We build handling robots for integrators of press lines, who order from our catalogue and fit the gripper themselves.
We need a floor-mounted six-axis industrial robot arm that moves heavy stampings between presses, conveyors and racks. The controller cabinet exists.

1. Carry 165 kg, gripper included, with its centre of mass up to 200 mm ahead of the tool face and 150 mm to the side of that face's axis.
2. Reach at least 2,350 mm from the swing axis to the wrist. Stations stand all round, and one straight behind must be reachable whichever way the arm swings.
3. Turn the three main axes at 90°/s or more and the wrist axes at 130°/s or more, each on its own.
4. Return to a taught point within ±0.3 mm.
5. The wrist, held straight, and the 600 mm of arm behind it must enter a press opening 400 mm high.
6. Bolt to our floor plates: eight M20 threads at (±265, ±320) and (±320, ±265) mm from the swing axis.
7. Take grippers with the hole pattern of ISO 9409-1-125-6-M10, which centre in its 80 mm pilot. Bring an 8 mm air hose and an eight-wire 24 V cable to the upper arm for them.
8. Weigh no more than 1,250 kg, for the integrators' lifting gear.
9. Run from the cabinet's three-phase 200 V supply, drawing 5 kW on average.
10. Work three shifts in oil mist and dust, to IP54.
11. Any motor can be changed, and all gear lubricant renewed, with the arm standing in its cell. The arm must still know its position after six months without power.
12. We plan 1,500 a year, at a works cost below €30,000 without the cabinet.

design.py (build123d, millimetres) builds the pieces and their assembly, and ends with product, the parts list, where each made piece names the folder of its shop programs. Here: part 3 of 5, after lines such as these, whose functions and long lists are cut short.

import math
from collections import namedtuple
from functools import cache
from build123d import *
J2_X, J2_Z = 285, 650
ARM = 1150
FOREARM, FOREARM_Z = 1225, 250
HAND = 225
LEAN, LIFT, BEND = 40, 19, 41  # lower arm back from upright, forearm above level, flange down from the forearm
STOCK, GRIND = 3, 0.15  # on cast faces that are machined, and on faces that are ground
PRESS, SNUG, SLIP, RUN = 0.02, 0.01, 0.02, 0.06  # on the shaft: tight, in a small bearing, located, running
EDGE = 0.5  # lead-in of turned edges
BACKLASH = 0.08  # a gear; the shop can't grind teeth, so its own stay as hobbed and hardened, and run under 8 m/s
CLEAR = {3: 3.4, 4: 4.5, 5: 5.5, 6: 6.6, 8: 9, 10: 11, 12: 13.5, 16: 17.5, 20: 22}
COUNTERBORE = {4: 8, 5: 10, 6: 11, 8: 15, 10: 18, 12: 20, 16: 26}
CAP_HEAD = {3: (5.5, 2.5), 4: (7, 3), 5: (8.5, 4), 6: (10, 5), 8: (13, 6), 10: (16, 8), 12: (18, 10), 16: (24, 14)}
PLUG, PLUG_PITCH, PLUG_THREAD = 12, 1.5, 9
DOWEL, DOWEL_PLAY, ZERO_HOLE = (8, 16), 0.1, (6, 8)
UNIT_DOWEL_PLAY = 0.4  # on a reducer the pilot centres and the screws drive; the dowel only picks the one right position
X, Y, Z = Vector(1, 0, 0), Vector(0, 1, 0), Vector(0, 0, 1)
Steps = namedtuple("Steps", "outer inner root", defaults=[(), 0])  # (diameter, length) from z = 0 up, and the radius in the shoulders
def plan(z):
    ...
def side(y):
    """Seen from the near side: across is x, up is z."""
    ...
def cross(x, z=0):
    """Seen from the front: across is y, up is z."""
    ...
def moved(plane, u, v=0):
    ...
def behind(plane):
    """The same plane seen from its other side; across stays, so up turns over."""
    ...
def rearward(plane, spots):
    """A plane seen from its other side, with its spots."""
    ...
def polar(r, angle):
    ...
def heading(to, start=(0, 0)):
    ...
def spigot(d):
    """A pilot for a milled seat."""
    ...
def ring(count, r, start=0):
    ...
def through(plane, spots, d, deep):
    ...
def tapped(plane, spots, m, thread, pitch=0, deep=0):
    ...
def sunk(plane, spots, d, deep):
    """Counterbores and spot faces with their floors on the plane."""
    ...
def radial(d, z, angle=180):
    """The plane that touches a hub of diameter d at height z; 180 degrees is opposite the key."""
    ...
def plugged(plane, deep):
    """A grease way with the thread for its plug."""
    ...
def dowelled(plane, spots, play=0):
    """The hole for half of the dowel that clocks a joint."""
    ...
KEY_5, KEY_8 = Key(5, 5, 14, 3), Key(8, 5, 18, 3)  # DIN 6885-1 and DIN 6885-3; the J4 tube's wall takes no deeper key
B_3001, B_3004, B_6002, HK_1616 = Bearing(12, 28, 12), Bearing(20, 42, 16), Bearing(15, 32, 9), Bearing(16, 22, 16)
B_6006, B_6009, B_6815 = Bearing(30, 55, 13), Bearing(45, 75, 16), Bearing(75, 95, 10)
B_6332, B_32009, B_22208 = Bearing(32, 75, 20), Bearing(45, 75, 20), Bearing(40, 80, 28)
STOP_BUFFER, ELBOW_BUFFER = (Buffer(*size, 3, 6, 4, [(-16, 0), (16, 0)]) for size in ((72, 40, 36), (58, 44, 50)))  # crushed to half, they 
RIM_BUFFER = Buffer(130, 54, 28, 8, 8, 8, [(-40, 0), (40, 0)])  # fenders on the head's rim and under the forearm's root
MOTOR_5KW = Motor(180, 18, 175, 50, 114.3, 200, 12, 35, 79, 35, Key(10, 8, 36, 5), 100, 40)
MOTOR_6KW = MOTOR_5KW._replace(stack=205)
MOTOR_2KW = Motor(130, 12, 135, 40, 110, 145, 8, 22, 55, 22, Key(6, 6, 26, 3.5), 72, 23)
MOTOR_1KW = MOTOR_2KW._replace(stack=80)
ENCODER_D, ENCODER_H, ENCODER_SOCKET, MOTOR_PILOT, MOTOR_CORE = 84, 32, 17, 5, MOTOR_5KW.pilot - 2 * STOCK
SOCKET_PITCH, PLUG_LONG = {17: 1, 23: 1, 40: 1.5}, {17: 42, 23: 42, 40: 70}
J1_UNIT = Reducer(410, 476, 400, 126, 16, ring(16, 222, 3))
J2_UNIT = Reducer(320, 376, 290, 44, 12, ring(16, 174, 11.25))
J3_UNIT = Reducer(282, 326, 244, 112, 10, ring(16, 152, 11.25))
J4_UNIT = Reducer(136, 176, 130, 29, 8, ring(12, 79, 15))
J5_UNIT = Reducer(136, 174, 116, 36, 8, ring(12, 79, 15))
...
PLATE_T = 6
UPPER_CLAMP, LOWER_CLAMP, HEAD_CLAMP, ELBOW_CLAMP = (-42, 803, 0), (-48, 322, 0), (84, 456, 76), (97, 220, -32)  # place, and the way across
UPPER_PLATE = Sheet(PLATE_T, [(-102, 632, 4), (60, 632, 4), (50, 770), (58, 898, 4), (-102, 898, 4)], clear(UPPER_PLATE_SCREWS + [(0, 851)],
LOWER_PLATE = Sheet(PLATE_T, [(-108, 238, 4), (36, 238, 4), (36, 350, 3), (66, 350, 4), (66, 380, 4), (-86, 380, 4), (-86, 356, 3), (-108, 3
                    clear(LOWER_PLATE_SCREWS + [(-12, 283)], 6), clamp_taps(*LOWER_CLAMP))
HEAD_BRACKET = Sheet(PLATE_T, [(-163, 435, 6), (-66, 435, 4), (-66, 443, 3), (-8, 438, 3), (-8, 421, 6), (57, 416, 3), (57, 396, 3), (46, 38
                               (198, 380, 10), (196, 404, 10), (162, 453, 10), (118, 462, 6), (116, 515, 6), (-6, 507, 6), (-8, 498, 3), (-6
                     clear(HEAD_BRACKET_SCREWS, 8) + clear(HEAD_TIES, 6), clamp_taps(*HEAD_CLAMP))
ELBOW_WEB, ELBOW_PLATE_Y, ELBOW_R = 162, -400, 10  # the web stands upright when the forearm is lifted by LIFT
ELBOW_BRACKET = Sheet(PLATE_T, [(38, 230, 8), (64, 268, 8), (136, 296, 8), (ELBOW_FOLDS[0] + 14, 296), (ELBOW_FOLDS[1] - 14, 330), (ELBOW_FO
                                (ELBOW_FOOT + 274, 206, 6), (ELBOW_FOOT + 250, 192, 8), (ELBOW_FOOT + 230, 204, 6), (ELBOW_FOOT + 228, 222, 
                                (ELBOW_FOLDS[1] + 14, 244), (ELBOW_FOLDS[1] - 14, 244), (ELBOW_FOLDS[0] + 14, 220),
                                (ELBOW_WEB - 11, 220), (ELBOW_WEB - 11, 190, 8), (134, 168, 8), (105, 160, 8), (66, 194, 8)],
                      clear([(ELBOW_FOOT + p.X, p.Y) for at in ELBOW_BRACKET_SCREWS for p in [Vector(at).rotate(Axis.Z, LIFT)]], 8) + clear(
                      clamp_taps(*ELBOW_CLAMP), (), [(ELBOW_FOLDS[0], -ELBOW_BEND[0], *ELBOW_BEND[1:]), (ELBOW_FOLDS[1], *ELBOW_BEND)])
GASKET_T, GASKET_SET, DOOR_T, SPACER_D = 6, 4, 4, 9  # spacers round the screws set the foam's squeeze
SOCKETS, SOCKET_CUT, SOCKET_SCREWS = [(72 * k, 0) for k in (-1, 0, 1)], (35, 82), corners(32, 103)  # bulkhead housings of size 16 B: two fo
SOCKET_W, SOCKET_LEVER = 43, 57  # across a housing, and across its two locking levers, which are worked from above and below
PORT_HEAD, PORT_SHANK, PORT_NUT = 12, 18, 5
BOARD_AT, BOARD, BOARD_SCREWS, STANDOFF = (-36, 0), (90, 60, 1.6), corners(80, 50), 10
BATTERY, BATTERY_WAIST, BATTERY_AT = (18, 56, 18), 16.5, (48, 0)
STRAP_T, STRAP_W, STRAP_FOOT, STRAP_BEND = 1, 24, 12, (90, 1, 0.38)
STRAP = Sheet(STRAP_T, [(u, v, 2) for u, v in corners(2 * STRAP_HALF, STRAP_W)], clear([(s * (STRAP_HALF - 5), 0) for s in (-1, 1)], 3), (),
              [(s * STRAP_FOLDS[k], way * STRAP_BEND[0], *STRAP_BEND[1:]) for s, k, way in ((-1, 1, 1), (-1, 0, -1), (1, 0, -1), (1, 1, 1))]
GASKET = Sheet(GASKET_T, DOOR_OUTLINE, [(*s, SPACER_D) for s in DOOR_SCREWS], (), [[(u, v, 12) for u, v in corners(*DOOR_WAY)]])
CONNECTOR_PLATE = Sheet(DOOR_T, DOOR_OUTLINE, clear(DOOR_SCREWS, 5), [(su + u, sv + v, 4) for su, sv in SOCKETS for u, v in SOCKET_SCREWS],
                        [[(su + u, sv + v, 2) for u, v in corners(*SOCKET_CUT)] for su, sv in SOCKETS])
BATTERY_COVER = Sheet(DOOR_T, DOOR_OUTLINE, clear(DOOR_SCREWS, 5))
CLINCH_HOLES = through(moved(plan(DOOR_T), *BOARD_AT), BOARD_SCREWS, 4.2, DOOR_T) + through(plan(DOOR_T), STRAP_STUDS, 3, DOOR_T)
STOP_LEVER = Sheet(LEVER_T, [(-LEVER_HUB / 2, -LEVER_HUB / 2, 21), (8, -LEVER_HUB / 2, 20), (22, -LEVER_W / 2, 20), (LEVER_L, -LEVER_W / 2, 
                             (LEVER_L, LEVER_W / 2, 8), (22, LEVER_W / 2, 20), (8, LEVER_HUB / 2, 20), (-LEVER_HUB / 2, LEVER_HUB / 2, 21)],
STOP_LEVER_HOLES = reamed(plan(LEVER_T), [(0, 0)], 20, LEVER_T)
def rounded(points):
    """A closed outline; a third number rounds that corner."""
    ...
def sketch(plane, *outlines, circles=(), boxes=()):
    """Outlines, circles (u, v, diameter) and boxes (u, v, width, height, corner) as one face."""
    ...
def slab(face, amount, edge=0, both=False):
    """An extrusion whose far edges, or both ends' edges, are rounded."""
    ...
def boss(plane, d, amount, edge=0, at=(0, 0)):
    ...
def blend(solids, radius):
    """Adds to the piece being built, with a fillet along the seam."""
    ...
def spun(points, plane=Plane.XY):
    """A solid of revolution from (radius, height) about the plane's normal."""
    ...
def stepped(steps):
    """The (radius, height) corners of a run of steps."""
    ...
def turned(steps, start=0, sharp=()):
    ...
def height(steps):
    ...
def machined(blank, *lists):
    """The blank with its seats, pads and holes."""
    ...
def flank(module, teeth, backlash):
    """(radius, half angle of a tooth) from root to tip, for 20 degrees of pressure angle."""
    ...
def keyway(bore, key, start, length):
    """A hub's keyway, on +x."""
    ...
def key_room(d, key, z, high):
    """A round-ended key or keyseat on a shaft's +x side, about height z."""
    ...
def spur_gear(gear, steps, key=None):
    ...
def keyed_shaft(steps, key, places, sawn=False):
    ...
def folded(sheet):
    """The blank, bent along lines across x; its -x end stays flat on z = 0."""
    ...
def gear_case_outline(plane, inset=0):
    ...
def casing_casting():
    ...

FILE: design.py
def make_elbow_casing():
    return machined(casing_casting() - slab(gear_case_outline(GEAR_FACE, -2), -2 * STOCK), CASING_SEATS, CASING_HOLES + CASING_ODD_HOLES + CASING_HOLDS, [CASING_GROOVE])


@cache
def gear_cover_casting():
    face = cross(GEAR_BACK + STOCK)
    with BuildPart() as p:
        add(slab(gear_case_outline(face), -14 - STOCK))
        add(slab(sketch(face, boxes=[(*at, 128, 128, 12) for at in (J4_MOTOR_AT, J5_MOTOR_AT)]), -GEAR_COVER - 2 * STOCK))
        add(slab(sketch(face, boxes=[(0, 0, 128, 128, 12)]), J6_MOTOR_X - GEAR_BACK - 2 * STOCK))
        add([boss(face, REAR_CORE, -120), *[boss(face, PINION_WAY, -120, at=at) for at in (J4_MOTOR_AT, J5_MOTOR_AT)]], mode=Mode.SUBTRACT)
        add(spun([(0, 74), (50, 74), (48, 160, 10), (0, 160)], cross(0)), mode=Mode.SUBTRACT)
    return p.part


def make_gear_cover():
    return machined(gear_cover_casting(), GEAR_COVER_SEATS, GEAR_COVER_HOLES)


@cache
def forearm_casting():
    with BuildPart() as p:
        add(spun(FOREARM_SKIN + FOREARM_BORE, cross(0)))
        add(slab(sketch(side(-57), boxes=[(COLLAR_X - 21, 0, 22, 46, 4)]), 12, 2))
    return p.part


def make_forearm():
    pilot = spigot(FOREARM_PILOT) / 2
    with BuildPart() as p:
        add(forearm_casting())
        add(spun([(0, -20), (130, -20), (130, 0), (pilot, 0), (pilot, 1 - ROOT_PILOT), (pilot - 1, -ROOT_PILOT), (0, -ROOT_PILOT)], cross(CASING_FRONT)), mode=Mode.SUBTRACT)
        add(spun([(ROOT_SEAT_R, 0), (130, 0), (130, 4), (ROOT_SEAT_R - 4, 4)], cross(CASING_FRONT + ROOT_FLANGE - 2)), mode=Mode.SUBTRACT)
    return machined(p.part, FOREARM_SEATS, FOREARM_HOLES + FOREARM_HOLDS)


@cache
def wrist_base_casting():
    with BuildPart() as p:
        add(spun([(0, J4_FACE - 3 - STOCK), (NECK_FLANGE_R, J4_FACE - 3 - STOCK), (NECK_FLANGE_R, NECK_FLANGE_X + STOCK), (NECK_R + 3, NECK_FLANGE_X + STOCK),
                  (NECK_R, NECK_FLANGE_X + 12), (NECK_R, 0), (0, 0)], cross(0)))
        blend(boss(side(HUB_W / 2 + STOCK), 2 * HUB_R, HUB_W + 2 * STOCK), 8)
        add(slab(sketch(side(-38), boxes=[(-120, 0, 34, 26, 5)]), 11, 2))
        add(boss(cross(0), NECK_CORE, -230), mode=Mode.SUBTRACT)
        add(spun([(0, -70), (35, -70), (35, -50), (38, -44), (38, -36), (46, -28, 6), (46, 28, 8), (22, 28), (22, 70), (0, 70)], side(0)), mode=Mode.SUBTRACT)
    return p.part


def make_wrist_base():
    with BuildPart() as p:
        add(wrist_base_casting())
        add(spun([(NECK_SEAT_R, NECK_FLANGE_X), (80, NECK_FLANGE_X), (80, NECK_FLANGE_X + 6), (NECK_SEAT_R, NECK_FLANGE_X + 6)], cross(0)), mode=Mode.SUBTRACT)
    return machined(p.part, WRIST_BASE_SEATS, WRIST_BASE_HOLES + WRIST_BASE_ZEROS)


def cheek_outline(plane):
    return sketch(plane, TONGUE, circles=[(0, 0, 2 * CHEEK_R)])


@cache
def fork_casting():
    with BuildPart() as p:
        add(slab(cheek_outline(side(FORK_NEAR - STOCK)), FORK_NEAR - STOCK + FORK_IN, 5))
        add(slab(sketch(side(FORK_FAR + STOCK), [(20, 85), (140, 50, 10), (140, -50, 10), (20, -85)], circles=[(0, 0, 2 * FAR_CHEEK_R)]), FORK_FAR + STOCK - FORK_IN, 5))
        add(spun([(0, 126), (73, 126), (77, 130), (77, J6_SEAT + STOCK), (0, J6_SEAT + STOCK)], cross(0)))
        add(slab(sketch(side(70), [(135, 46), (CROSS_X - 6, 30), (CROSS_X - 6, -30), (135, -46)], circles=[(CROSS_X, 0, 62)]), 140))
        # gear rooms and bearing seats
        add(slab(sketch(side(FORK_FLOOR), circles=[(0, 0, 190), (CROSS_X, 0, 58), (*IDLER_AT, 98)]), 40), mode=Mode.SUBTRACT)
        add([boss(side(FORK_NEAR + 8), 14, 20, at=at) for at in FORK_TOOLING], mode=Mode.SUBTRACT)
        add(boss(side(-50), FORK_CORE, 40), mode=Mode.SUBTRACT)
        add(boss(side(50), J5_UNIT.pilot - 2 * STOCK, -60), mode=Mode.SUBTRACT)
        add(boss(side(84), CROSS_CORE, 180, at=(CROSS_X, 0)), mode=Mode.SUBTRACT)
        add(boss(cross(CROSS_X), 48, 60), mode=Mode.SUBTRACT)
    return p.part


def make_wrist_fork():
    return machined(fork_casting(), FORK_SEATS, FORK_HOLES + FORK_HOLDS)


@cache
def near_cover_casting():
    with BuildPart() as p:
        add(slab(cheek_outline(plan(-STOCK)), NEAR_COVER_PLATE + STOCK, 2))
        add(spun([(0, 0), (CHEEK_R - 2.5, 0), (CHEEK_R - 3.5, NEAR_COVER_H, 4), (0, NEAR_COVER_H)]))
        add(spun([(0, -STOCK), (96, -STOCK), (94, NEAR_COVER_H - 6, 4), (0, NEAR_COVER_H - 6)]), mode=Mode.SUBTRACT)
        blend(boss(plan(NEAR_COVER_H - 12), 24, 8, at=NEAR_COVER_PLUG), 4)
        add(spun([(0, -1), (9, -1), (11, 1), (0, 1)], moved(plan(NEAR_COVER_H), *NEAR_COVER_SPOT)), mode=Mode.SUBTRACT)
    return p.part


def make_near_cheek_cover():
    return machined(near_cover_casting(), NEAR_COVER_SEATS, NEAR_COVER_HOLES)


@cache
def barrel_casting():
    inside, front = BARREL_R - BARREL_WALL, BARREL_FRONT + STOCK
    with BuildPart() as p:
        add(spun([(0, BARREL_BACK), (BARREL_R, BARREL_BACK, 26), (BARREL_R, front), (0, front)]))
        band = slab(sketch(side(200), [(-58, -52), (-104, -20, 20), (-104, 20, 20), (-58, 52), (58, 52), (104, 20, 20), (104, -20, 20), (58, -52)]), 400)
        blend(band & boss(plan(-60), 2 * BARREL_R + 14, 120), 4)
        blend(boss(side(BARREL_BOSS + STOCK), 84, 2 * (BARREL_BOSS + STOCK)), 8)
        for s in (-1, 1):  # a rib from each trunnion, which fades out before the top and the bottom
            add(slab(sketch(plan(-13), circles=[(0, 17 * s, 2 * BARREL_R - 10)]), 26, 3, both=True))
        add(spun([(0, BARREL_BACK + BARREL_WALL), (inside - 3, BARREL_BACK + BARREL_WALL, 12), (inside, BARREL_BACK + 50), (inside, -60), (inside - 4, -40), (inside - 4, 40), (inside, 60),
                  (inside, front - 55), (BARREL_MOUTH, front - 30), (BARREL_MOUTH, front), (0, front)]), mode=Mode.SUBTRACT)
    return p.part


def make_balancer_barrel():
    return machined(barrel_casting(), BARREL_SEATS, BARREL_HOLES + BARREL_HOLDS)


# ================================================================ turned, cut and folded pieces
def make_j1_pinion_washer():
    return turned(J1_WASHER_STEPS)


def make_cable_tube():
    return turned(CABLE_TUBE_STEPS)

def make_front_plate():
    return machined(turned(FRONT_PLATE_STEPS), FRONT_PLATE_HOLES)


def make_rod_guide():
    return machined(turned(GUIDE_STEPS), GUIDE_SEATS, GUIDE_HOLES)


def make_rod_bush():
    return turned(BUSH_STEPS)


def make_balancer_rod():
    return turned(ROD_STEPS)


def make_piston():
    return turned(PISTON_STEPS)


@cache
def eye_casting():
    upper, lower, end = polar(EYE_D / 2, EYE_TOUCH), polar(EYE_D / 2, -EYE_TOUCH), -EYE_NECK - STOCK
    with BuildPart() as p:
        with BuildSketch():
            with BuildLine():
                ThreePointArc(lower, (EYE_D / 2, 0), upper)
                Polyline(upper, (-EYE_NECK, EYE_HEEL), (end, EYE_HEEL), (end, -EYE_HEEL), (-EYE_NECK, -EYE_HEEL), lower)
            make_face()
        extrude(amount=EYE_W / 2, both=True)
        Hole(EYE_HOLE / 2)
    return p.part


def make_rod_eye():
    return machined(eye_casting(), EYE_SEATS, EYE_HOLES[:1], EYE_HOLES[1:], [EYE_GROOVE])


def make_trunnion():
    return machined(turned(TRUNNION_STEPS), TRUNNION_HOLES)


def make_trunnion_cover():
    return machined(turned(TRUNNION_COVER_STEPS), TRUNNION_COVER_SEATS, TRUNNION_COVER_HOLES)


def make_crank_pin():
    return machined(turned(CRANK_PIN_STEPS), CRANK_PIN_HOLES)


def make_crank_pin_cover():
    return machined(turned(PIN_COVER_STEPS), PIN_COVER_SEATS, PIN_COVER_HOLES)


def crank_span():
    u, v = polar(CRANK, 180 + LEAN)
    u, v = J2_X + u - TRUNNION[0], J2_Z + v - TRUNNION[1]
    return math.hypot(u, v), math.degrees(math.atan2(-v, u))


PISTON_AT = crank_span()[0] - EYE_NECK - ROD_LONG - PISTON_H


def spring_room(spring, piston=PISTON_AT):
    """From its seat on the piston to its seat on the front plate."""
    return BARREL_FRONT - FRONT_PILOT - piston + OUTER_SPRING.seat - 2 * spring.seat


def coil(spring):
    with BuildPart() as p:
        with BuildSketch():
            Circle(spring.outside / 2)
            Circle(spring.outside / 2 - spring.wire, mode=Mode.SUBTRACT)
        extrude(amount=spring_room(spring))
    return p.part


def make_outer_spring():
    return coil(OUTER_SPRING)


def make_middle_spring():
    return coil(MIDDLE_SPRING)


def make_inner_spring():
    return coil(INNER_SPRING)


def make_j4_pinion():
    return spur_gear(WRIST_PINION, J4_PINION_STEPS, MOTOR_2KW.key)


def make_j5_pinion():
    return spur_gear(WRIST_PINION, J5_PINION_STEPS, MOTOR_2KW.key)


def make_wrist_pinion_washer():
    return turned(WRIST_WASHER_STEPS)


def make_j4_gear():
    return spur_gear(SHAFT_GEAR, J4_GEAR_STEPS, KEY_8)


def make_j5_gear():
    return machined(spur_gear(SHAFT_GEAR, J5_GEAR_STEPS, KEY_8), J5_GEAR_HOLES)


def make_j4_shaft():
    return machined(keyed_shaft(J4_SHAFT_STEPS, KEY_8, J4_SHAFT_KEYS), [J4_SHAFT_GROOVE])


def make_j5_shaft():
    return keyed_shaft(J5_SHAFT_STEPS, KEY_8, J5_SHAFT_KEYS)


def make_j6_shaft():
    return machined(keyed_shaft(J6_SHAFT_STEPS, KEY_5, J6_SHAFT_KEYS, sawn=True), J6_SHAFT_HOLES)


def make_j4_idler():
    return machined(spur_gear(J4_IDLER, J4_IDLER_STEPS), [ELBOW_IDLER_GROOVE])


def make_j5_idler():
    return machined(spur_gear(J5_IDLER, J5_IDLER_STEPS), [ELBOW_IDLER_GROOVE])


def make_elbow_idler_pin():
    return machined(turned(ELBOW_PIN_STEPS), [ELBOW_PIN_GROOVE])


def make_neck_spacer():
    return machined(turned(NECK_SPACER_STEPS), NECK_SPACER_HOLES)


def make_wrist_trunnion():
    return machined(turned(WRIST_TRUNNION_STEPS), WRIST_TRUNNION_SEATS, WRIST_TRUNNION_HOLES)


def make_bearing_sleeve():
    return turned(SLEEVE_STEPS)


def make_cross_shaft():
    return machined(keyed_shaft(CROSS_SHAFT_STEPS, KEY_5, CROSS_SHAFT_KEYS), [CROSS_SHAFT_GROOVE])


def make_wrist_gear():
    return spur_gear(WRIST_GEAR, WRIST_GEAR_STEPS, KEY_5)


def make_idler_gear():
    return machined(spur_gear(IDLER, IDLER_STEPS), [IDLER_GROOVE])


def make_idler_pin():
    return machined(turned(IDLER_PIN_STEPS), [IDLER_PIN_GROOVE])


def make_far_cheek_cover():
    return machined(turned(FAR_COVER_STEPS), FAR_COVER_HOLES)


def make_tool_flange():
    return machined(turned(FLANGE_STEPS), FLANGE_SEATS, FLANGE_HOLES)


def make_stop_lever():
    return machined(folded(STOP_LEVER), STOP_LEVER_HOLES)


def make_head_bracket():
    return folded(HEAD_BRACKET)


def make_elbow_bracket():
    return folded(ELBOW_BRACKET)


def make_upper_harness_plate():
    return folded(UPPER_PLATE)


def make_lower_harness_plate():
    return folded(LOWER_PLATE)


def make_harness_clamp():
    return folded(CLAMP)


def make_connector_plate():
    return folded(CONNECTOR_PLATE)


def make_battery_cover():
    return machined(folded(BATTERY_COVER), CLINCH_HOLES)


def make_plate_gasket():
    return folded(GASKET)


def make_battery_strap():
    return folded(STRAP)


def make_battery_board():
    with BuildPart() as p:
        with BuildSketch():
            Rectangle(*BOARD[:2])
            with Locations(*BOARD_SCREWS):
                Circle(1.6, mode=Mode.SUBTRACT)
        extrude(amount=BOARD[2])
    return p.part


# ================================================================ bought pieces
@cache
def cap_screw(m, length):
    """ISO 4762."""
    head, socket = CAP_HEAD[m]
    with BuildPart() as p:
        add(spun([(0, -length), (m / 2 - 0.4, -length), (m / 2, 0.4 - length), (m / 2, 0), (head / 2, 0), (head / 2, 0.9 * m), (head / 2 - 0.1 * m, m), (0, m)]))
        with BuildSketch(plan(m)):
            RegularPolygon(socket / 2, 6, major_radius=False)
        extrude(amount=-0.55 * m, mode=Mode.SUBTRACT)
    return p.part


def set_screw(m):
    """ISO 4026, as long as it is thick, with its top on z = 0."""
    with BuildPart() as p:
        add(spun([(0, -m), (0.35 * m, -m), (m / 2, -0.85 * m), (m / 2, 0), (0, 0)]))
        add(hexagon(m / 2, 0, -0.4 * m), mode=Mode.SUBTRACT)
    return p.part


def shoulder_screw():
    """ISO 7379, with the foot of its shoulder on z = 0."""
    with BuildPart() as p:
        add(turned(Steps([(16, 22), (20 - RUN, 30), (30, 14)]), -22))
        add(hexagon(10, 44, -7), mode=Mode.SUBTRACT)
    return p.part


def retaining_ring(clip):
    """As it sits in its groove; the lugs are left off."""
    edge = clip.groove / 2 + math.copysign(clip.rim, clip.d - clip.groove)
    return Solid.revolve(Plane.XZ * rounded([(clip.groove / 2, 0), (edge, 0), (edge, clip.t), (clip.groove / 2, clip.t)]), 335, Axis.Z)


def grommet():
    """Its flange lies on z = 0; the rubber is 1 a side larger than its hole."""
    with BuildPart() as p:
        add(turned(Steps([(CABLE_WAY + 2, 20), (CABLE_WAY + 10, 4)]), -20))
        add(slab(sketch(plan(-20), circles=CABLE_HOLES), 24), mode=Mode.SUBTRACT)
    return p.part


def flat_ring(bore, outside, t):
    return boss(plan(0), outside, t) - boss(plan(0), bore, t)


def hexagon(across, start, high, bore=0):
    with BuildPart() as p:
        with BuildSketch(plan(start)):
            RegularPolygon(across / 2, 6, major_radius=False)
            if bore:
                Circle(bore / 2, mode=Mode.SUBTRACT)
        extrude(amount=high)
    return p.part


def anchor_bolt():
    return hexagon(30, 0, 12.5) + boss(plan(0), 20, -FOOT - 1)


def grease_plug():
    return boss(plan(1), PLUG, -PLUG_THREAD - 1) + boss(plan(0), 16, 2) + slab(sketch(plan(2), boxes=[(0, 0, 11, 11, 1)]), 7)


def key_stock(d, key, z):
    return key_room(d, key, z, key.h)


def bearing_rings(b):
    """Inner and outer ring."""
    part = b.bore + 0.32 * (b.outside - b.bore)
    return turned(Steps([(part, b.width)], [(b.bore, b.width)])), turned(Steps([(b.outside, b.width)], [(part + 0.06, b.width)]))


def taper_rings(b):
    """Cone and cup; the cone's large end is at z = 0."""
    large, small = b.outside / 2 - 4, b.outside / 2 - 9
    return (spun([(b.bore / 2, 0), (small + 1, 0), (large, 5), (small, b.width - 1), (small - 1, b.width), (b.bore / 2, b.width)]),
            spun([(large + 0.05, 5), (b.outside / 2, 5), (b.outside / 2, b.width), (small + 0.05, b.width), (small + 0.05, b.width - 1)]))


def o_ring(pilot):
    with BuildPart() as p:
        Torus(pilot / 2 + 3, CORD / 2)
    return p.part


def lip_seal(bore, outside, width):
    lip = 0.49 * bore
    return spun([(lip, 0), (outside / 2 + 0.05, 0), (outside / 2 + 0.05, width), (outside / 2 - 1.5, width), (outside / 2 - 1.5, 2.5), (bore / 2 + 1.5, 2.5),
                 (bore / 2 + 1.5, width - 1), (lip, width - 2)])


def v_ring(shaft, room):
    """Its back lies on z = 0, and its lip presses on a face at z = room."""
    r = shaft / 2 - 0.4
    return spun([(r, 0), (r + 4, 0), (r + 4, 3.3), (r + 1.6, 3.3), (r + 4.6, room - 0.6), (r + 4, room + 0.2), (r, 3.5)])


def needle_cup(b):
    """A drawn cup with its needles, which run on the shaft itself."""
    bore = b.bore / 2 + RUN / 3
    return spun([(bore, 0), (b.outside / 2, 0, 1), (b.outside / 2, b.width, 1), (bore, b.width)])


def edge_ring():
    """It rounds the lower mouth of the cable tube, which lies on z = 0."""
    r = CABLE_WAY / 2
    return spun([(r - 4, -6, 4), (r + 4, -6, 2), (r + 4, 0), (r + 0.5, 0), (r + 0.5, 14), (r - 4, 14, 2)])


def buffer_pad(b):
    seat = plan(b.grip)
    return machined(slab(sketch(plan(0), boxes=[(0, 0, b.w, b.h, b.corner)]), b.t, 0.75 * b.corner), sunk(seat, b.screws, COUNTERBORE[b.screw], b.t), through(seat, b.screws, CLEAR[b.screw], b.grip))


def panel_port(bores):
    """A bulkhead union or socket with its hexagon on z = 0."""
    with BuildPart() as p:
        add(turned(Steps([(PORT, PORT_SHANK), (PORT - 2, PORT_HEAD)], bores), -PORT_SHANK, [PORT]))
        add(hexagon(19, 0, 5, PORT - 4))
    return p.part


def motor_back(m):
    return m.flange + m.stack + m.brake


def motor_sockets(m):
    """Power and encoder socket: the plane at the foot of each thread, and the thread's diameter."""
    return [(Plane((r, 0, z), Y, X), d) for r, z, d in ((0.42 * m.square + 4, motor_back(m) - m.brake / 2, m.socket), (ENCODER_D / 2 + 4, motor_back(m) + ENCODER_H / 2, ENCODER_SOCKET))]


def motor_holes(m):
    return ring(4, m.circle / 2, 45)


@cache
def stator(m):
    journal, waist = m.shaft + 7 + RUN, m.circle / 2 - CAP_HEAD[m.screw][0] / 2 - 2
    with BuildPart() as p:
        add(slab(sketch(plan(0), boxes=[(0, 0, m.square, m.square, m.screw)]), m.flange))
        add(turned(Steps([(spigot(m.pilot), MOTOR_PILOT + 2)]), -MOTOR_PILOT))
        with BuildSketch(plan(m.flange)):
            Rectangle(m.square - 4, m.square - 4)
            Rectangle(2 * waist, 2 * waist, rotation=45, mode=Mode.INTERSECT)
        extrude(amount=m.stack)
        add(boss(plan(m.flange + m.stack), 0.84 * m.square, m.brake, 5))
        add(boss(plan(motor_back(m)), ENCODER_D, ENCODER_H, 5))
        for plane, d in motor_sockets(m):
            add([boss(plane, d + 6, -12), boss(plane, d, 12)])
        add(turned(Steps([(journal, m.flange + 26), (m.rotor + 2, m.stack - 36), (journal, m.brake + 20)]), -MOTOR_PILOT - 1), mode=Mode.SUBTRACT)
    return machined(p.part, through(plan(m.flange), motor_holes(m), CLEAR[m.screw], m.flange - 0.6 * CLEAR[m.screw] / 2 + 4))


def shaft_screw(m):
    return 8 if m.shaft > 30 else 6


@cache
def rotor(m):
    journal = m.shaft + 7
    with BuildPart() as p:
        add(turned(Steps([(m.shaft - SLIP, m.reach - m.collar), (journal, m.collar + m.flange + 20.2), (m.rotor, m.stack - 36.4), (journal, m.brake + 18)]), -m.reach))
        add(key_stock(m.shaft, m.key, -(m.reach + m.collar) / 2))
    return machined(p.part, rotor_holes(m))


def rotor_holes(m):
    return tapped(behind(plan(-m.reach)), [(0, 0)], shaft_screw(m), 20)


def plug(d):
    """A circular plug with its coupling nut and cable boot."""
    return turned(Steps([(1.25 * d, 16), (d + 1, PLUG_LONG[d] - 26), (0.7 * d, 10)], [(d, 12)]))


def cavity(steps, start):
    """The running room round a stepped part."""
    shifts = [-0.1] + [0.1 if a[0] > b[0] else -0.1 for a, b in zip(steps, steps[1:]) for _ in range(2)] + [0.1]
    wall = [(r + RUN / 2, start + z + dz) for (r, z), dz in zip(stepped(steps), shifts)]
    return spun([(0, wall[0][1]), *wall, (0, wall[-1][1])])


# Each reducer as (where it starts, steps) for its case, its output carrier and its input
UNITS = {
    "J1": ((-12, [(spigot(J1_UNIT.pilot), 12), (J1_UNIT.rim, 113)]), (-12, [(384, 40), (398, 56), (384, 18), (spigot(J1_UNIT.hub), 24)]), (6, [(130, 40), (150, 40), (140, 60), (100 - SLIP, 8)])),
    "J2": ((-90, [(spigot(J2_UNIT.pilot), 90), (J2_UNIT.rim, 34)]), (-86, [(280, 34), (300, 52), (spigot(J2_UNIT.hub), 44)]), (J2_SEAT - J2_MOTOR_Y + MOTOR_6KW.collar, INPUT_GEAR)),
    "J3": ((-26, [(spigot(J3_UNIT.pilot), 26), (J3_UNIT.rim, 35), (282, 50)]), (-22, [(236, 32), (258, 50), (spigot(J3_UNIT.hub), 52)]), (J3_SEAT - J3_MOTOR_Y + MOTOR_5KW.collar, INPUT_GEAR)),
    "J4": ((-72, [(spigot(J4_UNIT.pilot), 72), (J4_UNIT.rim, J4_GRIP)]), (-70, [(112, 22), (124, 34), (112, 22), (spigot(J4_UNIT.hub), 21)]), (-90, [(60, 44), (70, 16), (56, 20)])),
    "J5": ((-J5_GRIP, [(J5_UNIT.rim, J5_GRIP), (spigot(J5_UNIT.pilot), 30)]), (4 - J5_GRIP, [(120, 12), (128, J5_GRIP), (J5_UNIT.hub, 20), (76 - SLIP, 5)]),
           (4 - J5_GRIP, [(26, 16), (38, J5_GRIP - 6), (26, 30), (20 + PRESS, 25)])),
    "J6": ((-6, [(spigot(J6_UNIT.pilot), 6), (J6_UNIT.rim, J6_GRIP), (128, 41)]), (-4, [(84, 18), (118, 24), (spigot(J6_UNIT.hub), 20)]), (-26, [(15 + PRESS, 19), (22, 22), (32, 12), (22, 12)])),
}
UNIT_HOLES = {
    "J1": tapped(plan(CENTRE_GEAR_Z - BASE_TOP), CENTRE_GEAR_SCREWS, 8, 16),
    "J2": tapped(plan(J2_UNIT.face), J2_SMALL, 10, 24) + tapped(plan(J2_UNIT.face), J2_LARGE, 16, 28),
    "J3": tapped(plan(J3_UNIT.face), J3_SMALL, 10, 26) + tapped(plan(J3_UNIT.face), J3_LARGE, 16, 32),
    "J4": tapped(plan(J4_UNIT.face), J4_OUTPUT_SCREWS, 8, 16, deep=16.5),
    "J6": tapped(plan(J6_UNIT.face), J6_OUTPUT_SCREWS, 8, 19) + plugged(plan(J6_UNIT.face), 14),
}
CASE_HOLES = {
    "J1": plugged(J1_DRAIN, 43),
    "J3": through(plan(35), [(152, 0)], 8, 12),
    "J5": tapped(behind(plan(-J5_GRIP)), FAR_COVER_SCREWS, 4, 9),
}
CASE_PADS = {"J1": (radial(J1_UNIT.rim, 74, -76), 42, 46, 1), "J6": (radial(128, 16, 210), 16, 16, 6)}  # place, length, width and height
UNIT_DOWELS = {"J1": J1_DOWEL, "J2": J2_DOWEL, "J3": J3_DOWEL, "J4": J4_DOWEL, "J5": J5_DOWEL, "J6": J6_DOWEL}
INPUT_KEYS = {"J5": 57, "J6": -16}


def grease_ways(name):
    if name == "J1":
        low = J1_DRAIN.origin.Z
        return [*(boss(plan(low - 6), 16, 130, at=at) for at in ring(5, 100)), *(boss(radial(200, low, 72 * k), 10, 100) for k in range(5))]
    if name == "J5":
        return [boss(plan(-J5_GRIP), 8, 90, at=at) for at in ring(3, 28)]
    if name == "J6":
        return [boss(plan(41), 64, 4), *(boss(plan(-6), 8, 49, at=at) for at in ring(3, 26))]
    return []


def reducer(name, unit, grip):
    """Case, output carrier and input of a reducer."""
    (z0, case_steps), (z1, output_steps), (z2, input_steps) = UNITS[name]
    way = -1 if name == "J5" else 1  # J5's case is screwed on from the side away from its output
    seat = plan(grip * way) if way > 0 else behind(plan(-grip))
    with BuildPart() as case:
        add(turned(Steps(case_steps), z0))
        add(cavity([(output_steps[0][0], output_steps[0][1] + 30), *output_steps[1:]], z1 - 30), mode=Mode.SUBTRACT)
        add(spun([(unit.pilot / 2 + 1.3, 0), (unit.pilot / 2 + 4.7, 0), (unit.pilot / 2 + 4.7, 2 * way), (unit.pilot / 2 + 1.3, 2 * way)]), mode=Mode.SUBTRACT)
        if name == "J1":
            add([Rot(0, 0, math.degrees(math.atan2(v, u))) * slab(sketch(seat, boxes=[(math.hypot(u, v) + 14, 0, 54, 26, 12.5)]), 100) for u, v in unit.screws], mode=Mode.SUBTRACT)
            add(boss(plan(J1_DRAIN.origin.Z - 6), 394, 12), mode=Mode.SUBTRACT)  # the gallery that leads to the drain
        if name == "J5":  # a radial slot holds the case's turn on its dowel, and doesn't fight the pilot
            add(slab(sketch(plan(0), boxes=[(*J5_CASE_DOWEL[0], DOWEL[0] + 1, DOWEL[0] + DOWEL_PLAY, 3)]), -DOWEL[1] / 2 - 1), mode=Mode.SUBTRACT)
        if name in CASE_PADS:
            plane, long, wide, high = CASE_PADS[name]
            add(slab(sketch(plane.offset(-3), boxes=[(0, 0, long, wide, 3)]), high + 3))
    counterbores = sunk(seat, unit.screws, COUNTERBORE[unit.screw], 14) if name in ("J2", "J3") else []
    with BuildPart() as output:
        add(turned(Steps(output_steps), z1))
        if input_steps is INPUT_GEAR:  # it comes and goes with its motor, and grease passes round it
            (hub, long), (tips, _) = INPUT_GEAR
            add([boss(plan(z2), hub + INPUT_ROOM, long + INPUT_ROOM), boss(plan(z2), tips + INPUT_ROOM, 200)], mode=Mode.SUBTRACT)
        else:
            add(cavity(input_steps, z2), mode=Mode.SUBTRACT)
        for room in grease_ways(name):
            add(room, mode=Mode.SUBTRACT)
        if name in ("J1", "J4"):
            add(boss(plan(z1), 110 if name == "J1" else 38, 200), mode=Mode.SUBTRACT)
    with BuildPart() as sun:
        add(turned(Steps(input_steps), z2))
        bore, key, deep = {"J1": (93, None, 200), "J4": (45, KEY_8, 30)}.get(name, (MOTOR_5KW.shaft, MOTOR_5KW.key, MOTOR_5KW.reach - MOTOR_5KW.collar + 1))
        if name in ("J5", "J6"):
            mitre = J5_MITRE_OUT if name == "J5" else J6_MITRE
            add(key_stock(mitre.bore, mitre.key, INPUT_KEYS[name]), mode=Mode.SUBTRACT)
        else:
            add(boss(plan(z2), bore, deep), mode=Mode.SUBTRACT)
            if key:
                add(keyway(bore, key, z2, deep), mode=Mode.SUBTRACT)
            if name == "J4":
                add(boss(plan(z2), 36, 100), mode=Mode.SUBTRACT)
            if input_steps is INPUT_GEAR:
                add([boss(plan(z2), CLEAR[8], 100), boss(plan(z2 + INPUT_GRIP), COUNTERBORE[8], 20)], mode=Mode.SUBTRACT)
    output_cuts = UNIT_HOLES.get(name, [])
    if name in ("J1", "J5"):  # screwed through from the far side
        spots, m, deep = (J1_OUTPUT_SCREWS, 16, J1_OUTPUT_GRIP) if name == "J1" else (J5_OUTPUT_SCREWS, 10, J5_OUTPUT_GRIP)
        far = behind(plan(unit.face - deep))
        spots = [(u, -v) for u, v in spots]
        output_cuts = sunk(far, spots, COUNTERBORE[m], 30) + through(far, spots, CLEAR[m], deep)
    return (machined(case.part, counterbores, through(seat, unit.screws, CLEAR[unit.screw], grip) + CASE_HOLES.get(name, [])),
            machined(output.part, output_cuts + dowelled(plan(unit.face), UNIT_DOWELS[name], UNIT_DOWEL_PLAY)),
            machined(sun.part, UNIT_HOLES["J1"]) if name == "J1" else sun.part)


def centre_gear():
    return machined(spur_gear(CENTRE_GEAR, CENTRE_GEAR_STEPS), CENTRE_GEAR_HOLES)


def j1_pinion():
    return spur_gear(J1_PINION, J1_PINION_STEPS, MOTOR_5KW.key)


def mitre_toe(g):
    """From the cones' apex to the gear's small face."""
    cone = g.module * g.teeth / math.sqrt(2)
    return (cone + 1.25 * g.module) / math.sqrt(2) * (1 - g.face / cone) + 0.2


def mitre_gear(g):
    """A straight mitre gear; its cones meet at the origin, and a tooth and the keyway lie on +x."""
    pitch = g.module * g.teeth / 2
    cone = pitch * math.sqrt(2)
    toe = 1 - g.face / cone
    heel = lambda r: (r / math.sqrt(2), 2 * pitch - r / math.sqrt(2))  # from the back cone's radius to (radius, height)
    tip, root, rim = (heel(cone + k * g.module) for k in (1, -1.25, -2.2))
    side_of = [(r, 180 / g.teeth - a * math.sqrt(2)) for r, a in flank(g.module, g.teeth * math.sqrt(2), 1.5 * BACKLASH)]
    side_of = [side_of[k] for k in (0, -5, -4, -3, -2, -1)] + [(side_of[-1][0] + 0.5, side_of[-1][1])]
    gap = [Vector(*polar(heel(r)[0], way * a), heel(r)[1]) for way, points in ((-1, side_of[::-1]), (1, side_of)) for r, a in points]
    normal = Vector(1, 0, 1).normalized()
    room = Solid.make_loft([Wire.make_polygon([v * (depth / v.dot(normal)) for v in gap]) for depth in (cone * toe - 2, cone + 2)], ruled=True)
    with BuildPart() as p:
        add(spun([(g.bore / 2, mitre_toe(g)), (root[0] * toe - 0.2, mitre_toe(g)), (tip[0] * toe, tip[1] * toe), tip, rim, (min(rim[0], g.hub / 2 + 4), g.shoulder),
                  (g.hub / 2, g.shoulder), (g.hub / 2, g.back - EDGE), (g.hub / 2 - EDGE, g.back), (g.bore / 2, g.back)]))
        add([room.rotate(Axis.Z, (k + 0.5) * 360 / g.teeth) for k in range(g.teeth)], mode=Mode.SUBTRACT)
        if g is J5_MITRE_IN:  # the J6 shaft's front bearing sits in its nose, against a lip
            lip = MITRE_SEAT + B_6002.width
            add(Pos(0, 0, lip) * flat_ring(27, g.bore + 2, 4))
            add(boss(plan(0), B_6002.outside, lip), mode=Mode.SUBTRACT)
        add(keyway(g.bore, g.key, lip + 4 if g is J5_MITRE_IN else 0, g.back), mode=Mode.SUBTRACT)
    return machined(p.part, MITRE_HOLES[g])


def coupling():
    return machined(turned(COUPLING_STEPS) - keyway(MOTOR_2KW.shaft, MOTOR_2KW.key, 0, 34) - keyway(15, KEY_5, 34, 24), COUPLING_HOLES)

def socket_housing():
    with BuildPart() as p:
        add(slab(sketch(plan(0), boxes=[(0, 0, SOCKET_W, 113, 4)]), 4))
        add(slab(sketch(plan(4), boxes=[(0, 0, SOCKET_W, 93, 5)]), 24))
        add(slab(sketch(plan(0), boxes=[(0, 0, SOCKET_CUT[0] - 1, SOCKET_CUT[1] - 2, 3)]), -16))
        for s in (-1, 1):  # the levers, as they stand when locked
            lever = slab(sketch(cross(-SOCKET_LEVER / 2), [(s * 22, 7, 4), (s * 36, 7, 4), (s * 57, 38, 3), (s * 57, 48, 3), (s * 22, 44, 4)]), SOCKET_LEVER)
            add(lever - slab(sketch(plan(0), boxes=[(0, 0, SOCKET_W + 6, 111, 0)]), 50))
            add(boss(cross(1 - SOCKET_LEVER / 2), 6, SOCKET_LEVER - 2, at=(s * 29, 12)))
        add(slab(sketch(plan(28), [(-17, -39), (17, -39), (17, 33), (11, 39), (-17, 39)]), -12), mode=Mode.SUBTRACT)  # keyed by its cut corner
    return machined(p.part, through(plan(4), SOCKET_SCREWS, CLEAR[4], 4))


def battery():
    """A cell in a case with a waist for the strap."""
    with BuildPart() as p:
        add(slab(sketch(plan(0), boxes=[(0, 0, BATTERY[0], BATTERY[1], 2)]), BATTERY[2], 1))
        add(slab(sketch(plan(BATTERY_WAIST), boxes=[(0, 0, BATTERY[0] + 2, STRAP_W + 0.4, 0)]), 3), mode=Mode.SUBTRACT)
        add(slab(sketch(plan(BATTERY_WAIST - 1), boxes=[(s * BATTERY[0] / 2, 0, 2, STRAP_W + 0.4, 0) for s in (-1, 1)]), 3), mode=Mode.SUBTRACT)
    return p.part


# ================================================================ places
WORLD = Location()
L = Pos(J2_X, 0, J2_Z) * Rot(0, -LEAN, 0)  # lower arm
E = L * Pos(0, 0, ARM) * Rot(0, LEAN, 0)  # on J3, level
U = E * Rot(0, -LIFT, 0)  # elbow casing
A = U * Pos(0, 0, FOREARM_Z)  # on the forearm's axis
W = A * Pos(FOREARM, 0, 0)  # wrist base
B = W * Rot(0, BEND, 0)  # wrist fork
K = Pos(TRUNNION[0], BALANCER_Y, TRUNNION[1]) * Rot(0, 90 + crank_span()[1], 0)  # balancer, z along its rod


def at(frame, plane, spin=0):
    return frame * plane.location * Rot(0, 0, spin)


def spots_on(frame, plane, spots):
    return [at(frame, moved(plane, *s[:2])) for s in spots]


def point(frame, *p):
    return list((frame * Pos(*p)).position)


def way(frame, *v):
    return list(((frame * Pos(*v)).position - frame.position).normalized())


def meshing(driver, turn, toward, follower):
    """How a gear stands that meshes with one turned by turn, and lies toward that angle from it."""
    return toward + 180 + 180 / follower.teeth + (toward - turn) * driver.teeth / follower.teeth


def inward(spots):
    """Spots as the other side of their plane sees them."""
    return [(u, -v) for u, v in spots]


def set_in(frame, hole):
    """A set screw whose tip lies on the shaft."""
    return at(frame, Plane(hole.at, z_dir=hole.way).offset(hole.tap + 1 - hole.thread))


def clamp_place(frame, plane, clamp):
    return at(frame, moved(plane, *clamp[:2]), clamp[2])


J1_UNIT_AT, J2_UNIT_AT, J3_UNIT_AT = at(WORLD, plan(BASE_TOP)), at(WORLD, J2_CASE), at(U, J3_CASE)
J4_UNIT_AT, J5_UNIT_AT, J6_UNIT_AT = at(A, cross(J4_SEAT)), at(B, side(FORK_FAR)), at(B, cross(J6_SEAT))
MOTORS = {"J1": (MOTOR_5KW, at(WORLD, J1_MOTOR)), "J2": (MOTOR_6KW, at(WORLD, J2_MOTOR, 180)), "J3": (MOTOR_5KW, at(U, J3_MOTOR, 180)),
          "J4": (MOTOR_2KW, at(A, WRIST_MOTORS[0], 180)), "J5": (MOTOR_2KW, at(A, WRIST_MOTORS[1])), "J6": (MOTOR_1KW, at(A, WRIST_MOTORS[2], 180))}
J1_TURN = meshing(CENTRE_GEAR, 0, J1_MOTOR_ANGLE, J1_PINION)
IDLERS = {"J4": (J4_IDLER, J4_IDLER_AT, J4_MOTOR_AT), "J5": (J5_IDLER, J5_IDLER_AT, J5_MOTOR_AT)}
IDLER_TURNS = [meshing(SHAFT_GEAR, 0, heading(spot), idler) for idler, spot, _ in IDLERS.values()]
J4_TURN, J5_TURN = (meshing(idler, turn, heading(motor_at, spot), WRIST_PINION) for (idler, spot, motor_at), turn in zip(IDLERS.values(), IDLER_TURNS))
ELBOW_PINS = [at(U, seat.offset(-ELBOW_PIN_STEPS.outer[0][1])) for seat in IDLER_SEATS]
ELBOW_IDLERS = [at(U, seat.offset(4), -turn) for seat, turn in zip(IDLER_SEATS, IDLER_TURNS)]
ROTORS = {"J1": at(WORLD, J1_MOTOR, J1_TURN), "J2": MOTORS["J2"][1], "J3": MOTORS["J3"][1],
          "J4": at(A, WRIST_MOTORS[0], -J4_TURN), "J5": at(A, WRIST_MOTORS[1], -J5_TURN), "J6": MOTORS["J6"][1]}
PINIONS = {"J1": ROTORS["J1"] * Pos(0, 0, -MOTOR_5KW.collar - height(J1_PINION_STEPS)),
           "J4": ROTORS["J4"] * Pos(0, 0, -MOTOR_2KW.collar - height(J4_PINION_STEPS)), "J5": ROTORS["J5"] * Pos(0, 0, -MOTOR_2KW.collar - height(J5_PINION_STEPS))}
WASHERS = {axis: ROTORS[axis] * Pos(0, 0, -MOTORS[axis][0].reach - 1) * Rot(180, 0, 0) for axis in PINIONS}
J4_SHAFT_AT, J5_SHAFT_AT, J6_SHAFT_AT = at(A, cross(J4_GEAR_X)), at(A, cross(J5_SHAFT_X)), at(A, cross(J6_SHAFT_X), 180)
J5_MITRE_TURN = 180 + 180 / J5_MITRE_OUT.teeth
FIRST_TURN = 180 + 180 / J6_MITRE.teeth + BEND  # of the shaft on the J5 axis, as the fork sees it
IDLER_TURN = meshing(WRIST_GEAR, FIRST_TURN, IDLER_ANGLE, IDLER)
SECOND_TURN = meshing(IDLER, IDLER_TURN, -IDLER_ANGLE, WRIST_GEAR)
J6_MITRE_TURN = 180 + 180 / J6_MITRE.teeth - SECOND_TURN
CROSSINGS = [at(B, side(0), FIRST_TURN), at(B, moved(side(0), CROSS_X), SECOND_TURN)]  # z runs out to the near cheek
IDLER_PLACE = at(B, moved(side(0), *IDLER_AT), IDLER_TURN)
OVER = Rot(180, 0, 0)
EYE_AT = at(K, Plane((0, 0, crank_span()[0]), Z, -Y))
IDLER_GEAR_AT, IDLER_PIN_AT = IDLER_PLACE * Pos(0, 0, GEAR_PLANE - IDLER.face), IDLER_PLACE * Pos(0, 0, 66)
CROSS_SHAFTS = [c * Pos(0, 0, -CROSS_SHAFT_Y) for c in CROSSINGS]
J5_GEAR_AT, COUPLING_AT = at(A, behind(cross(J5_GEAR_X))), at(A, cross(J6_MOTOR_X + MOTOR_1KW.collar), 180)
J5_MITRES = [at(W, behind(cross(0))), at(W, behind(side(0)), J5_MITRE_TURN)]
J6_MITRES = [at(W, behind(cross(0)), 180), *CROSSINGS, at(B, cross(CROSS_X), J6_MITRE_TURN)]
END_WASHER_AT = at(W, cross(-mitre_toe(J6_MITRE)))
LARGE_SET = [set_in(EYE_AT, EYE_HOLES[1]), set_in(J5_GEAR_AT, J5_GEAR_HOLES[0]), set_in(COUPLING_AT, COUPLING_HOLES[0]),
             set_in(J5_MITRES[0], MITRE_HOLES[J5_MITRE_IN][0]), set_in(J5_MITRES[1], MITRE_HOLES[J5_MITRE_OUT][0])]
SMALL_SET = [set_in(p, MITRE_HOLES[J6_MITRE][0]) for p in J6_MITRES[1:]]
BARREL_SET = [at(K, Plane(h.at, z_dir=h.way).offset(1)) for h in BARREL_HOLDS]
DOWELS = [at(frame, moved(plane.offset(-DOWEL[1] / 2), *spots[0])) for frame, plane, spots in (
    (WORLD, plan(J1_FACE), J1_DOWEL), (L, side(J2_FACE), J2_DOWEL), (L, ARM_TOP.offset(-J3_FACE), J3_DOWEL), (A, cross(CASING_FRONT), FOREARM_DOWEL),
    (W, cross(J4_FACE), J4_DOWEL), (W, side(HUB_W / 2), J5_DOWEL), (B, cross(J6_SEAT + J6_UNIT.face), J6_DOWEL), (B, side(FORK_FAR), J5_CASE_DOWEL))]
TRUNNIONS = [at(K, p) for p in BARREL_SIDES]
ROD_AT = K * Pos(0, 0, PISTON_AT)
FRONT_PLATE_AT = K * Pos(0, 0, BARREL_FRONT + FRONT_PLATE - height(FRONT_PLATE_STEPS))
GUIDE_AT = FRONT_PLATE_AT * Pos(0, 0, height(FRONT_PLATE_STEPS) - height(GUIDE_STEPS))
CRANK_PIN_AT, PIN_COVER_AT = at(L, behind(ARM_PIN.offset(5))), at(L, ARM_PIN)
COVERS = [at(WORLD, p.offset(-COVER_SPIGOT)) for p in TRUNNION_SIDES]
NEAR_COVER_AT, FAR_COVER_AT = at(B, side(FORK_NEAR)), at(B, behind(side(FORK_FAR + J5_GRIP - 3)))
WRIST_TRUNNION_AT = at(W, side(-MITRE_SEAT))
FLANGE_AT = at(B, cross(HAND - FLANGE_T))
ROOT_WASHERS = spots_on(A, cross(CASING_FRONT + ROOT_FLANGE - 2), FOREARM_SCREWS)
CLAMPS = [clamp_place(WORLD, behind(side(BRACKET_PAD_Y)), (HEAD_CLAMP[0], -HEAD_CLAMP[1], -HEAD_CLAMP[2])), clamp_place(L, side(PLATE_Y - PLATE_T), LOWER_CLAMP),
          clamp_place(L, side(PLATE_Y - PLATE_T), UPPER_CLAMP), clamp_place(E, behind(side(ELBOW_PLATE_Y)), (ELBOW_CLAMP[0], -ELBOW_CLAMP[1], -ELBOW_CLAMP[2]))]
DOOR_OUT, HATCH_OUT, HATCH_IN = DOOR.offset(GASKET_SET + DOOR_T), HATCH.offset(GASKET_SET + DOOR_T), behind(HATCH.offset(GASKET_SET))
BOARD_PLACE = at(WORLD, moved(HATCH_IN.offset(STANDOFF - DOOR_T), *inward([BOARD_AT])[0]))
LEVER_AT = at(WORLD, STOP_SEAT.offset(3))
PADS = [at(WORLD, p) for p in RIM_PADS] + [at(U, ELBOW_PAD)]
STOPS = [at(WORLD, p) for p in J1_STOPS + J2_STOPS] + [at(L, p) for p in J3_STOPS]
PORTS = [(at(WORLD, AIR_INLET), BOX_WALL), *[(p, USER_LUG_T) for p in spots_on(U, USER_LUG, USER_PORTS)]]  # with the wall that each passes
BOX_GROMMET = cross(BULKHEAD.origin.X + BULKHEAD_T, BULKHEAD.origin.Z)
PLUGS = ([at(WORLD, p) for p in HEAD_PLUGS] + [at(J1_UNIT_AT, J1_DRAIN)] + [c * Pos(*COVER_PLUG, height(TRUNNION_COVER_STEPS)) for c in COVERS] + [at(L, p) for p in ARM_PLUGS]
         + [at(U, p) for p in CASING_PLUGS] + [at(A, p) for p in FOREARM_PLUGS] + [at(W, p) for p in HUB_PLUGS] + [at(B, FORK_PLUG), NEAR_COVER_AT * Pos(*NEAR_COVER_PLUG, NEAR_COVER_H)]
         + [at(B, CHEEK_PLUG), FAR_COVER_AT * Pos(0, 0, height(FAR_COVER_STEPS)), J6_UNIT_AT * Pos(0, 0, J6_UNIT.face)])

# ISO 4762 screws of class 12.9, zinc flake coated: size, length, places
SCREWS = {
    "J1 case screw": (16, 55, spots_on(J1_UNIT_AT, plan(J1_GRIP), J1_UNIT.screws)),
    "J1 output screw": (16, 140, spots_on(WORLD, behind(plan(J1_FACE - J1_OUTPUT_GRIP)), inward(J1_OUTPUT_SCREWS))),
    "Centre gear screw": (8, 25, spots_on(WORLD, plan(CENTRE_GEAR_Z + 12), CENTRE_GEAR_SCREWS)),
    "J1 pinion screw, thread lock": (8, 20, [WASHERS["J1"] * Pos(0, 0, height(J1_WASHER_STEPS))]),
    "Input gear screw, thread lock": (8, 50, [ROTORS[a] * Pos(0, 0, -MOTOR_5KW.collar - INPUT_GRIP) * OVER for a in ("J2", "J3")]),
    "Main motor screw": (12, 35, [p for a in ("J1", "J2", "J3") for p in spots_on(MOTORS[a][1], plan(MOTOR_5KW.flange), motor_holes(MOTOR_5KW))]),
    "J2 case screw": (12, 40, spots_on(J2_UNIT_AT, plan(J2_GRIP), J2_UNIT.screws)),
    "J2 small screw": (10, 60, spots_on(L, side(FOOT_FLOOR + 6), J2_SMALL)),
    "J2 large screw": (16, 60, spots_on(L, side(FOOT_FLOOR + 10), J2_LARGE)),
    "Front plate screw": (8, 40, spots_on(FRONT_PLATE_AT, plan(height(FRONT_PLATE_STEPS)), FRONT_SCREWS)),
    "Rod guide screw, thread lock": (6, 16, spots_on(GUIDE_AT, plan(168.5), GUIDE_SCREWS)),
    "Trunnion cover screw, thread lock": (6, 14, [p for c in COVERS for p in spots_on(c, plan(COVER_SPIGOT + 4), COVER_SCREWS)]),
    "Crank pin screw": (6, 16, spots_on(PIN_COVER_AT, plan(6), PIN_SCREWS)),
    "J3 case screw": (10, 40, spots_on(J3_UNIT_AT, plan(J3_GRIP), J3_UNIT.screws)),
    "J3 small screw": (10, 70, spots_on(L, ARM_TOP.offset(-BOSS_FLOOR - 6), J3_SMALL)),
    "J3 large screw": (16, 70, spots_on(L, ARM_TOP.offset(-BOSS_FLOOR - 12), J3_LARGE)),
    "Gear cover screw": (6, 25, spots_on(A, *rearward(cross(GEAR_BACK - 12), GEAR_COVER_SCREWS))),
    "Wrist motor screw, thread lock": (8, 25, [p for a in ("J4", "J5", "J6") for p in spots_on(MOTORS[a][1], plan(MOTOR_2KW.flange), motor_holes(MOTOR_2KW))]),
    "Wrist pinion screw, thread lock": (6, 16, [WASHERS[a] * Pos(0, 0, height(WRIST_WASHER_STEPS)) for a in ("J4", "J5")]),
    "Forearm screw": (12, 45, [p * Pos(0, 0, ROOT_WASHER[2]) for p in ROOT_WASHERS]),
    "J4 case screw": (8, 35, spots_on(J4_UNIT_AT, plan(J4_GRIP), J4_UNIT.screws)),
    "J4 output screw": (8, 40, spots_on(W, cross(NECK_FLANGE_X), J4_OUTPUT_SCREWS)),
    "Shaft end screw, thread lock": (5, 12, [END_WASHER_AT * Pos(0, 0, 2)]),
    "Wrist trunnion screw": (5, 25, spots_on(WRIST_TRUNNION_AT, plan(42), WRIST_TRUNNION_SCREWS)),
    "J5 case screw": (8, 55, spots_on(J5_UNIT_AT, behind(plan(-J5_GRIP)), J5_UNIT.screws)),
    "Far cover screw, thread lock": (4, 14, spots_on(FAR_COVER_AT, plan(3 + FAR_COVER_T), FAR_COVER_SCREWS)),
    "J5 output screw": (10, 75, spots_on(W, behind(side(HUB_W / 2 + J5_OUTPUT_GRIP)), J5_OUTPUT_SCREWS)),
    "Near cover screw, thread lock": (5, 14, spots_on(NEAR_COVER_AT, plan(NEAR_COVER_PLATE - 4), NEAR_COVER_SCREWS)),
    "J6 case screw": (6, 20, spots_on(J6_UNIT_AT, plan(J6_GRIP), J6_UNIT.screws)),
    "Tool flange screw": (8, 30, spots_on(FLANGE_AT, plan(FLANGE_T - 9), J6_OUTPUT_SCREWS)),
    "Bracket screw, thread lock": (8, 16, spots_on(WORLD, side(BRACKET_PAD_Y - PLATE_T), HEAD_BRACKET_SCREWS) + spots_on(U, J3_CASE.offset(PLATE_T), ELBOW_BRACKET_SCREWS)),
    "Harness plate screw, thread lock": (6, 16, spots_on(L, side(PLATE_Y - PLATE_T), UPPER_PLATE_SCREWS + LOWER_PLATE_SCREWS)),
    "Clamp screw, thread lock": (6, 8, [c * Pos(s * CLAMP_SPAN / 2, 0, CLAMP_T) for c in CLAMPS for s in (-1, 1)]),
    "Buffer screw": (8, 20, [p for pad in PADS for p in spots_on(pad, plan(RIM_BUFFER.grip), RIM_BUFFER.screws)]),
    "Blanking screw, thread lock": (6, 10, [at(WORLD, p) for p in SPARE_THREADS]),
    "Stop screw, thread lock": (6, 14, [p for stop in STOPS for p in spots_on(stop, plan(STOP_BUFFER.grip), STOP_BUFFER.screws)]),
    "Back plate screw": (5, 16, spots_on(WORLD, DOOR_OUT, DOOR_SCREWS) + spots_on(WORLD, HATCH_OUT, DOOR_SCREWS)),
    "Socket screw, thread lock": (4, 8, [p for s in SOCKETS for p in spots_on(WORLD, moved(DOOR_OUT.offset(4), *s), SOCKET_SCREWS)]),
    "Board screw, thread lock": (3, 5, spots_on(BOARD_PLACE, plan(BOARD[2]), BOARD_SCREWS)),
    "Earth screw": (6, 12, [at(WORLD, EARTH_BOSS.offset(1))]),
}


def screws(name):
    m, length, places = SCREWS[name]
    return [place * cap_screw(m, length) for place in places]


if __name__ == "__main__":
    j1, j2, j3 = reducer("J1", J1_UNIT, J1_GRIP), reducer("J2", J2_UNIT, J2_GRIP), reducer("J3", J3_UNIT, J3_GRIP)
    j4, j5, j6 = reducer("J4", J4_UNIT, J4_GRIP), reducer("J5", J5_UNIT, J5_GRIP), reducer("J6", J6_UNIT, J6_GRIP)
    b3001, b3004, b6002, b6006, b6332 = (bearing_rings(b) for b in (B_3001, B_3004, B_6002, B_6006, B_6332))
    b6009, b6815, b22208, b32009 = *(bearing_rings(b) for b in (B_6009, B_6815, B_22208)), taper_rings(B_32009)
    at_6002 = [c * Pos(0, 0, z) for c in CROSSINGS for z in (MITRE_SEAT, -FORK_FLOOR - B_6002.width)]
    at_6009 = [at(A, cross(J4_GEAR_X + height(J4_GEAR_STEPS))), at(W, cross(NECK_BEARING_X - B_6009.width))]
    at_32009 = [t * Pos(0, 0, TRUNNION_COLLAR) for t in TRUNNIONS]
    at_6006, at_6332, at_pilot = at(A, cross(GEAR_BACK - 12)), at(W, cross(J4_FACE + NECK_SHIM)), at(W, cross(-MITRE_SEAT - B_6002.width))
    steady, at_steady = needle_cup(HK_1616), [J5_SHAFT_AT * Pos(0, 0, z) for z in (STEADY - HK_1616.width, J5_SHAFT_L - STEADY)]
    at_3004 = [p * Pos(0, 0, ELBOW_PIN_GROOVE.plane.origin.Z - B_3004.width) for p in ELBOW_PINS]
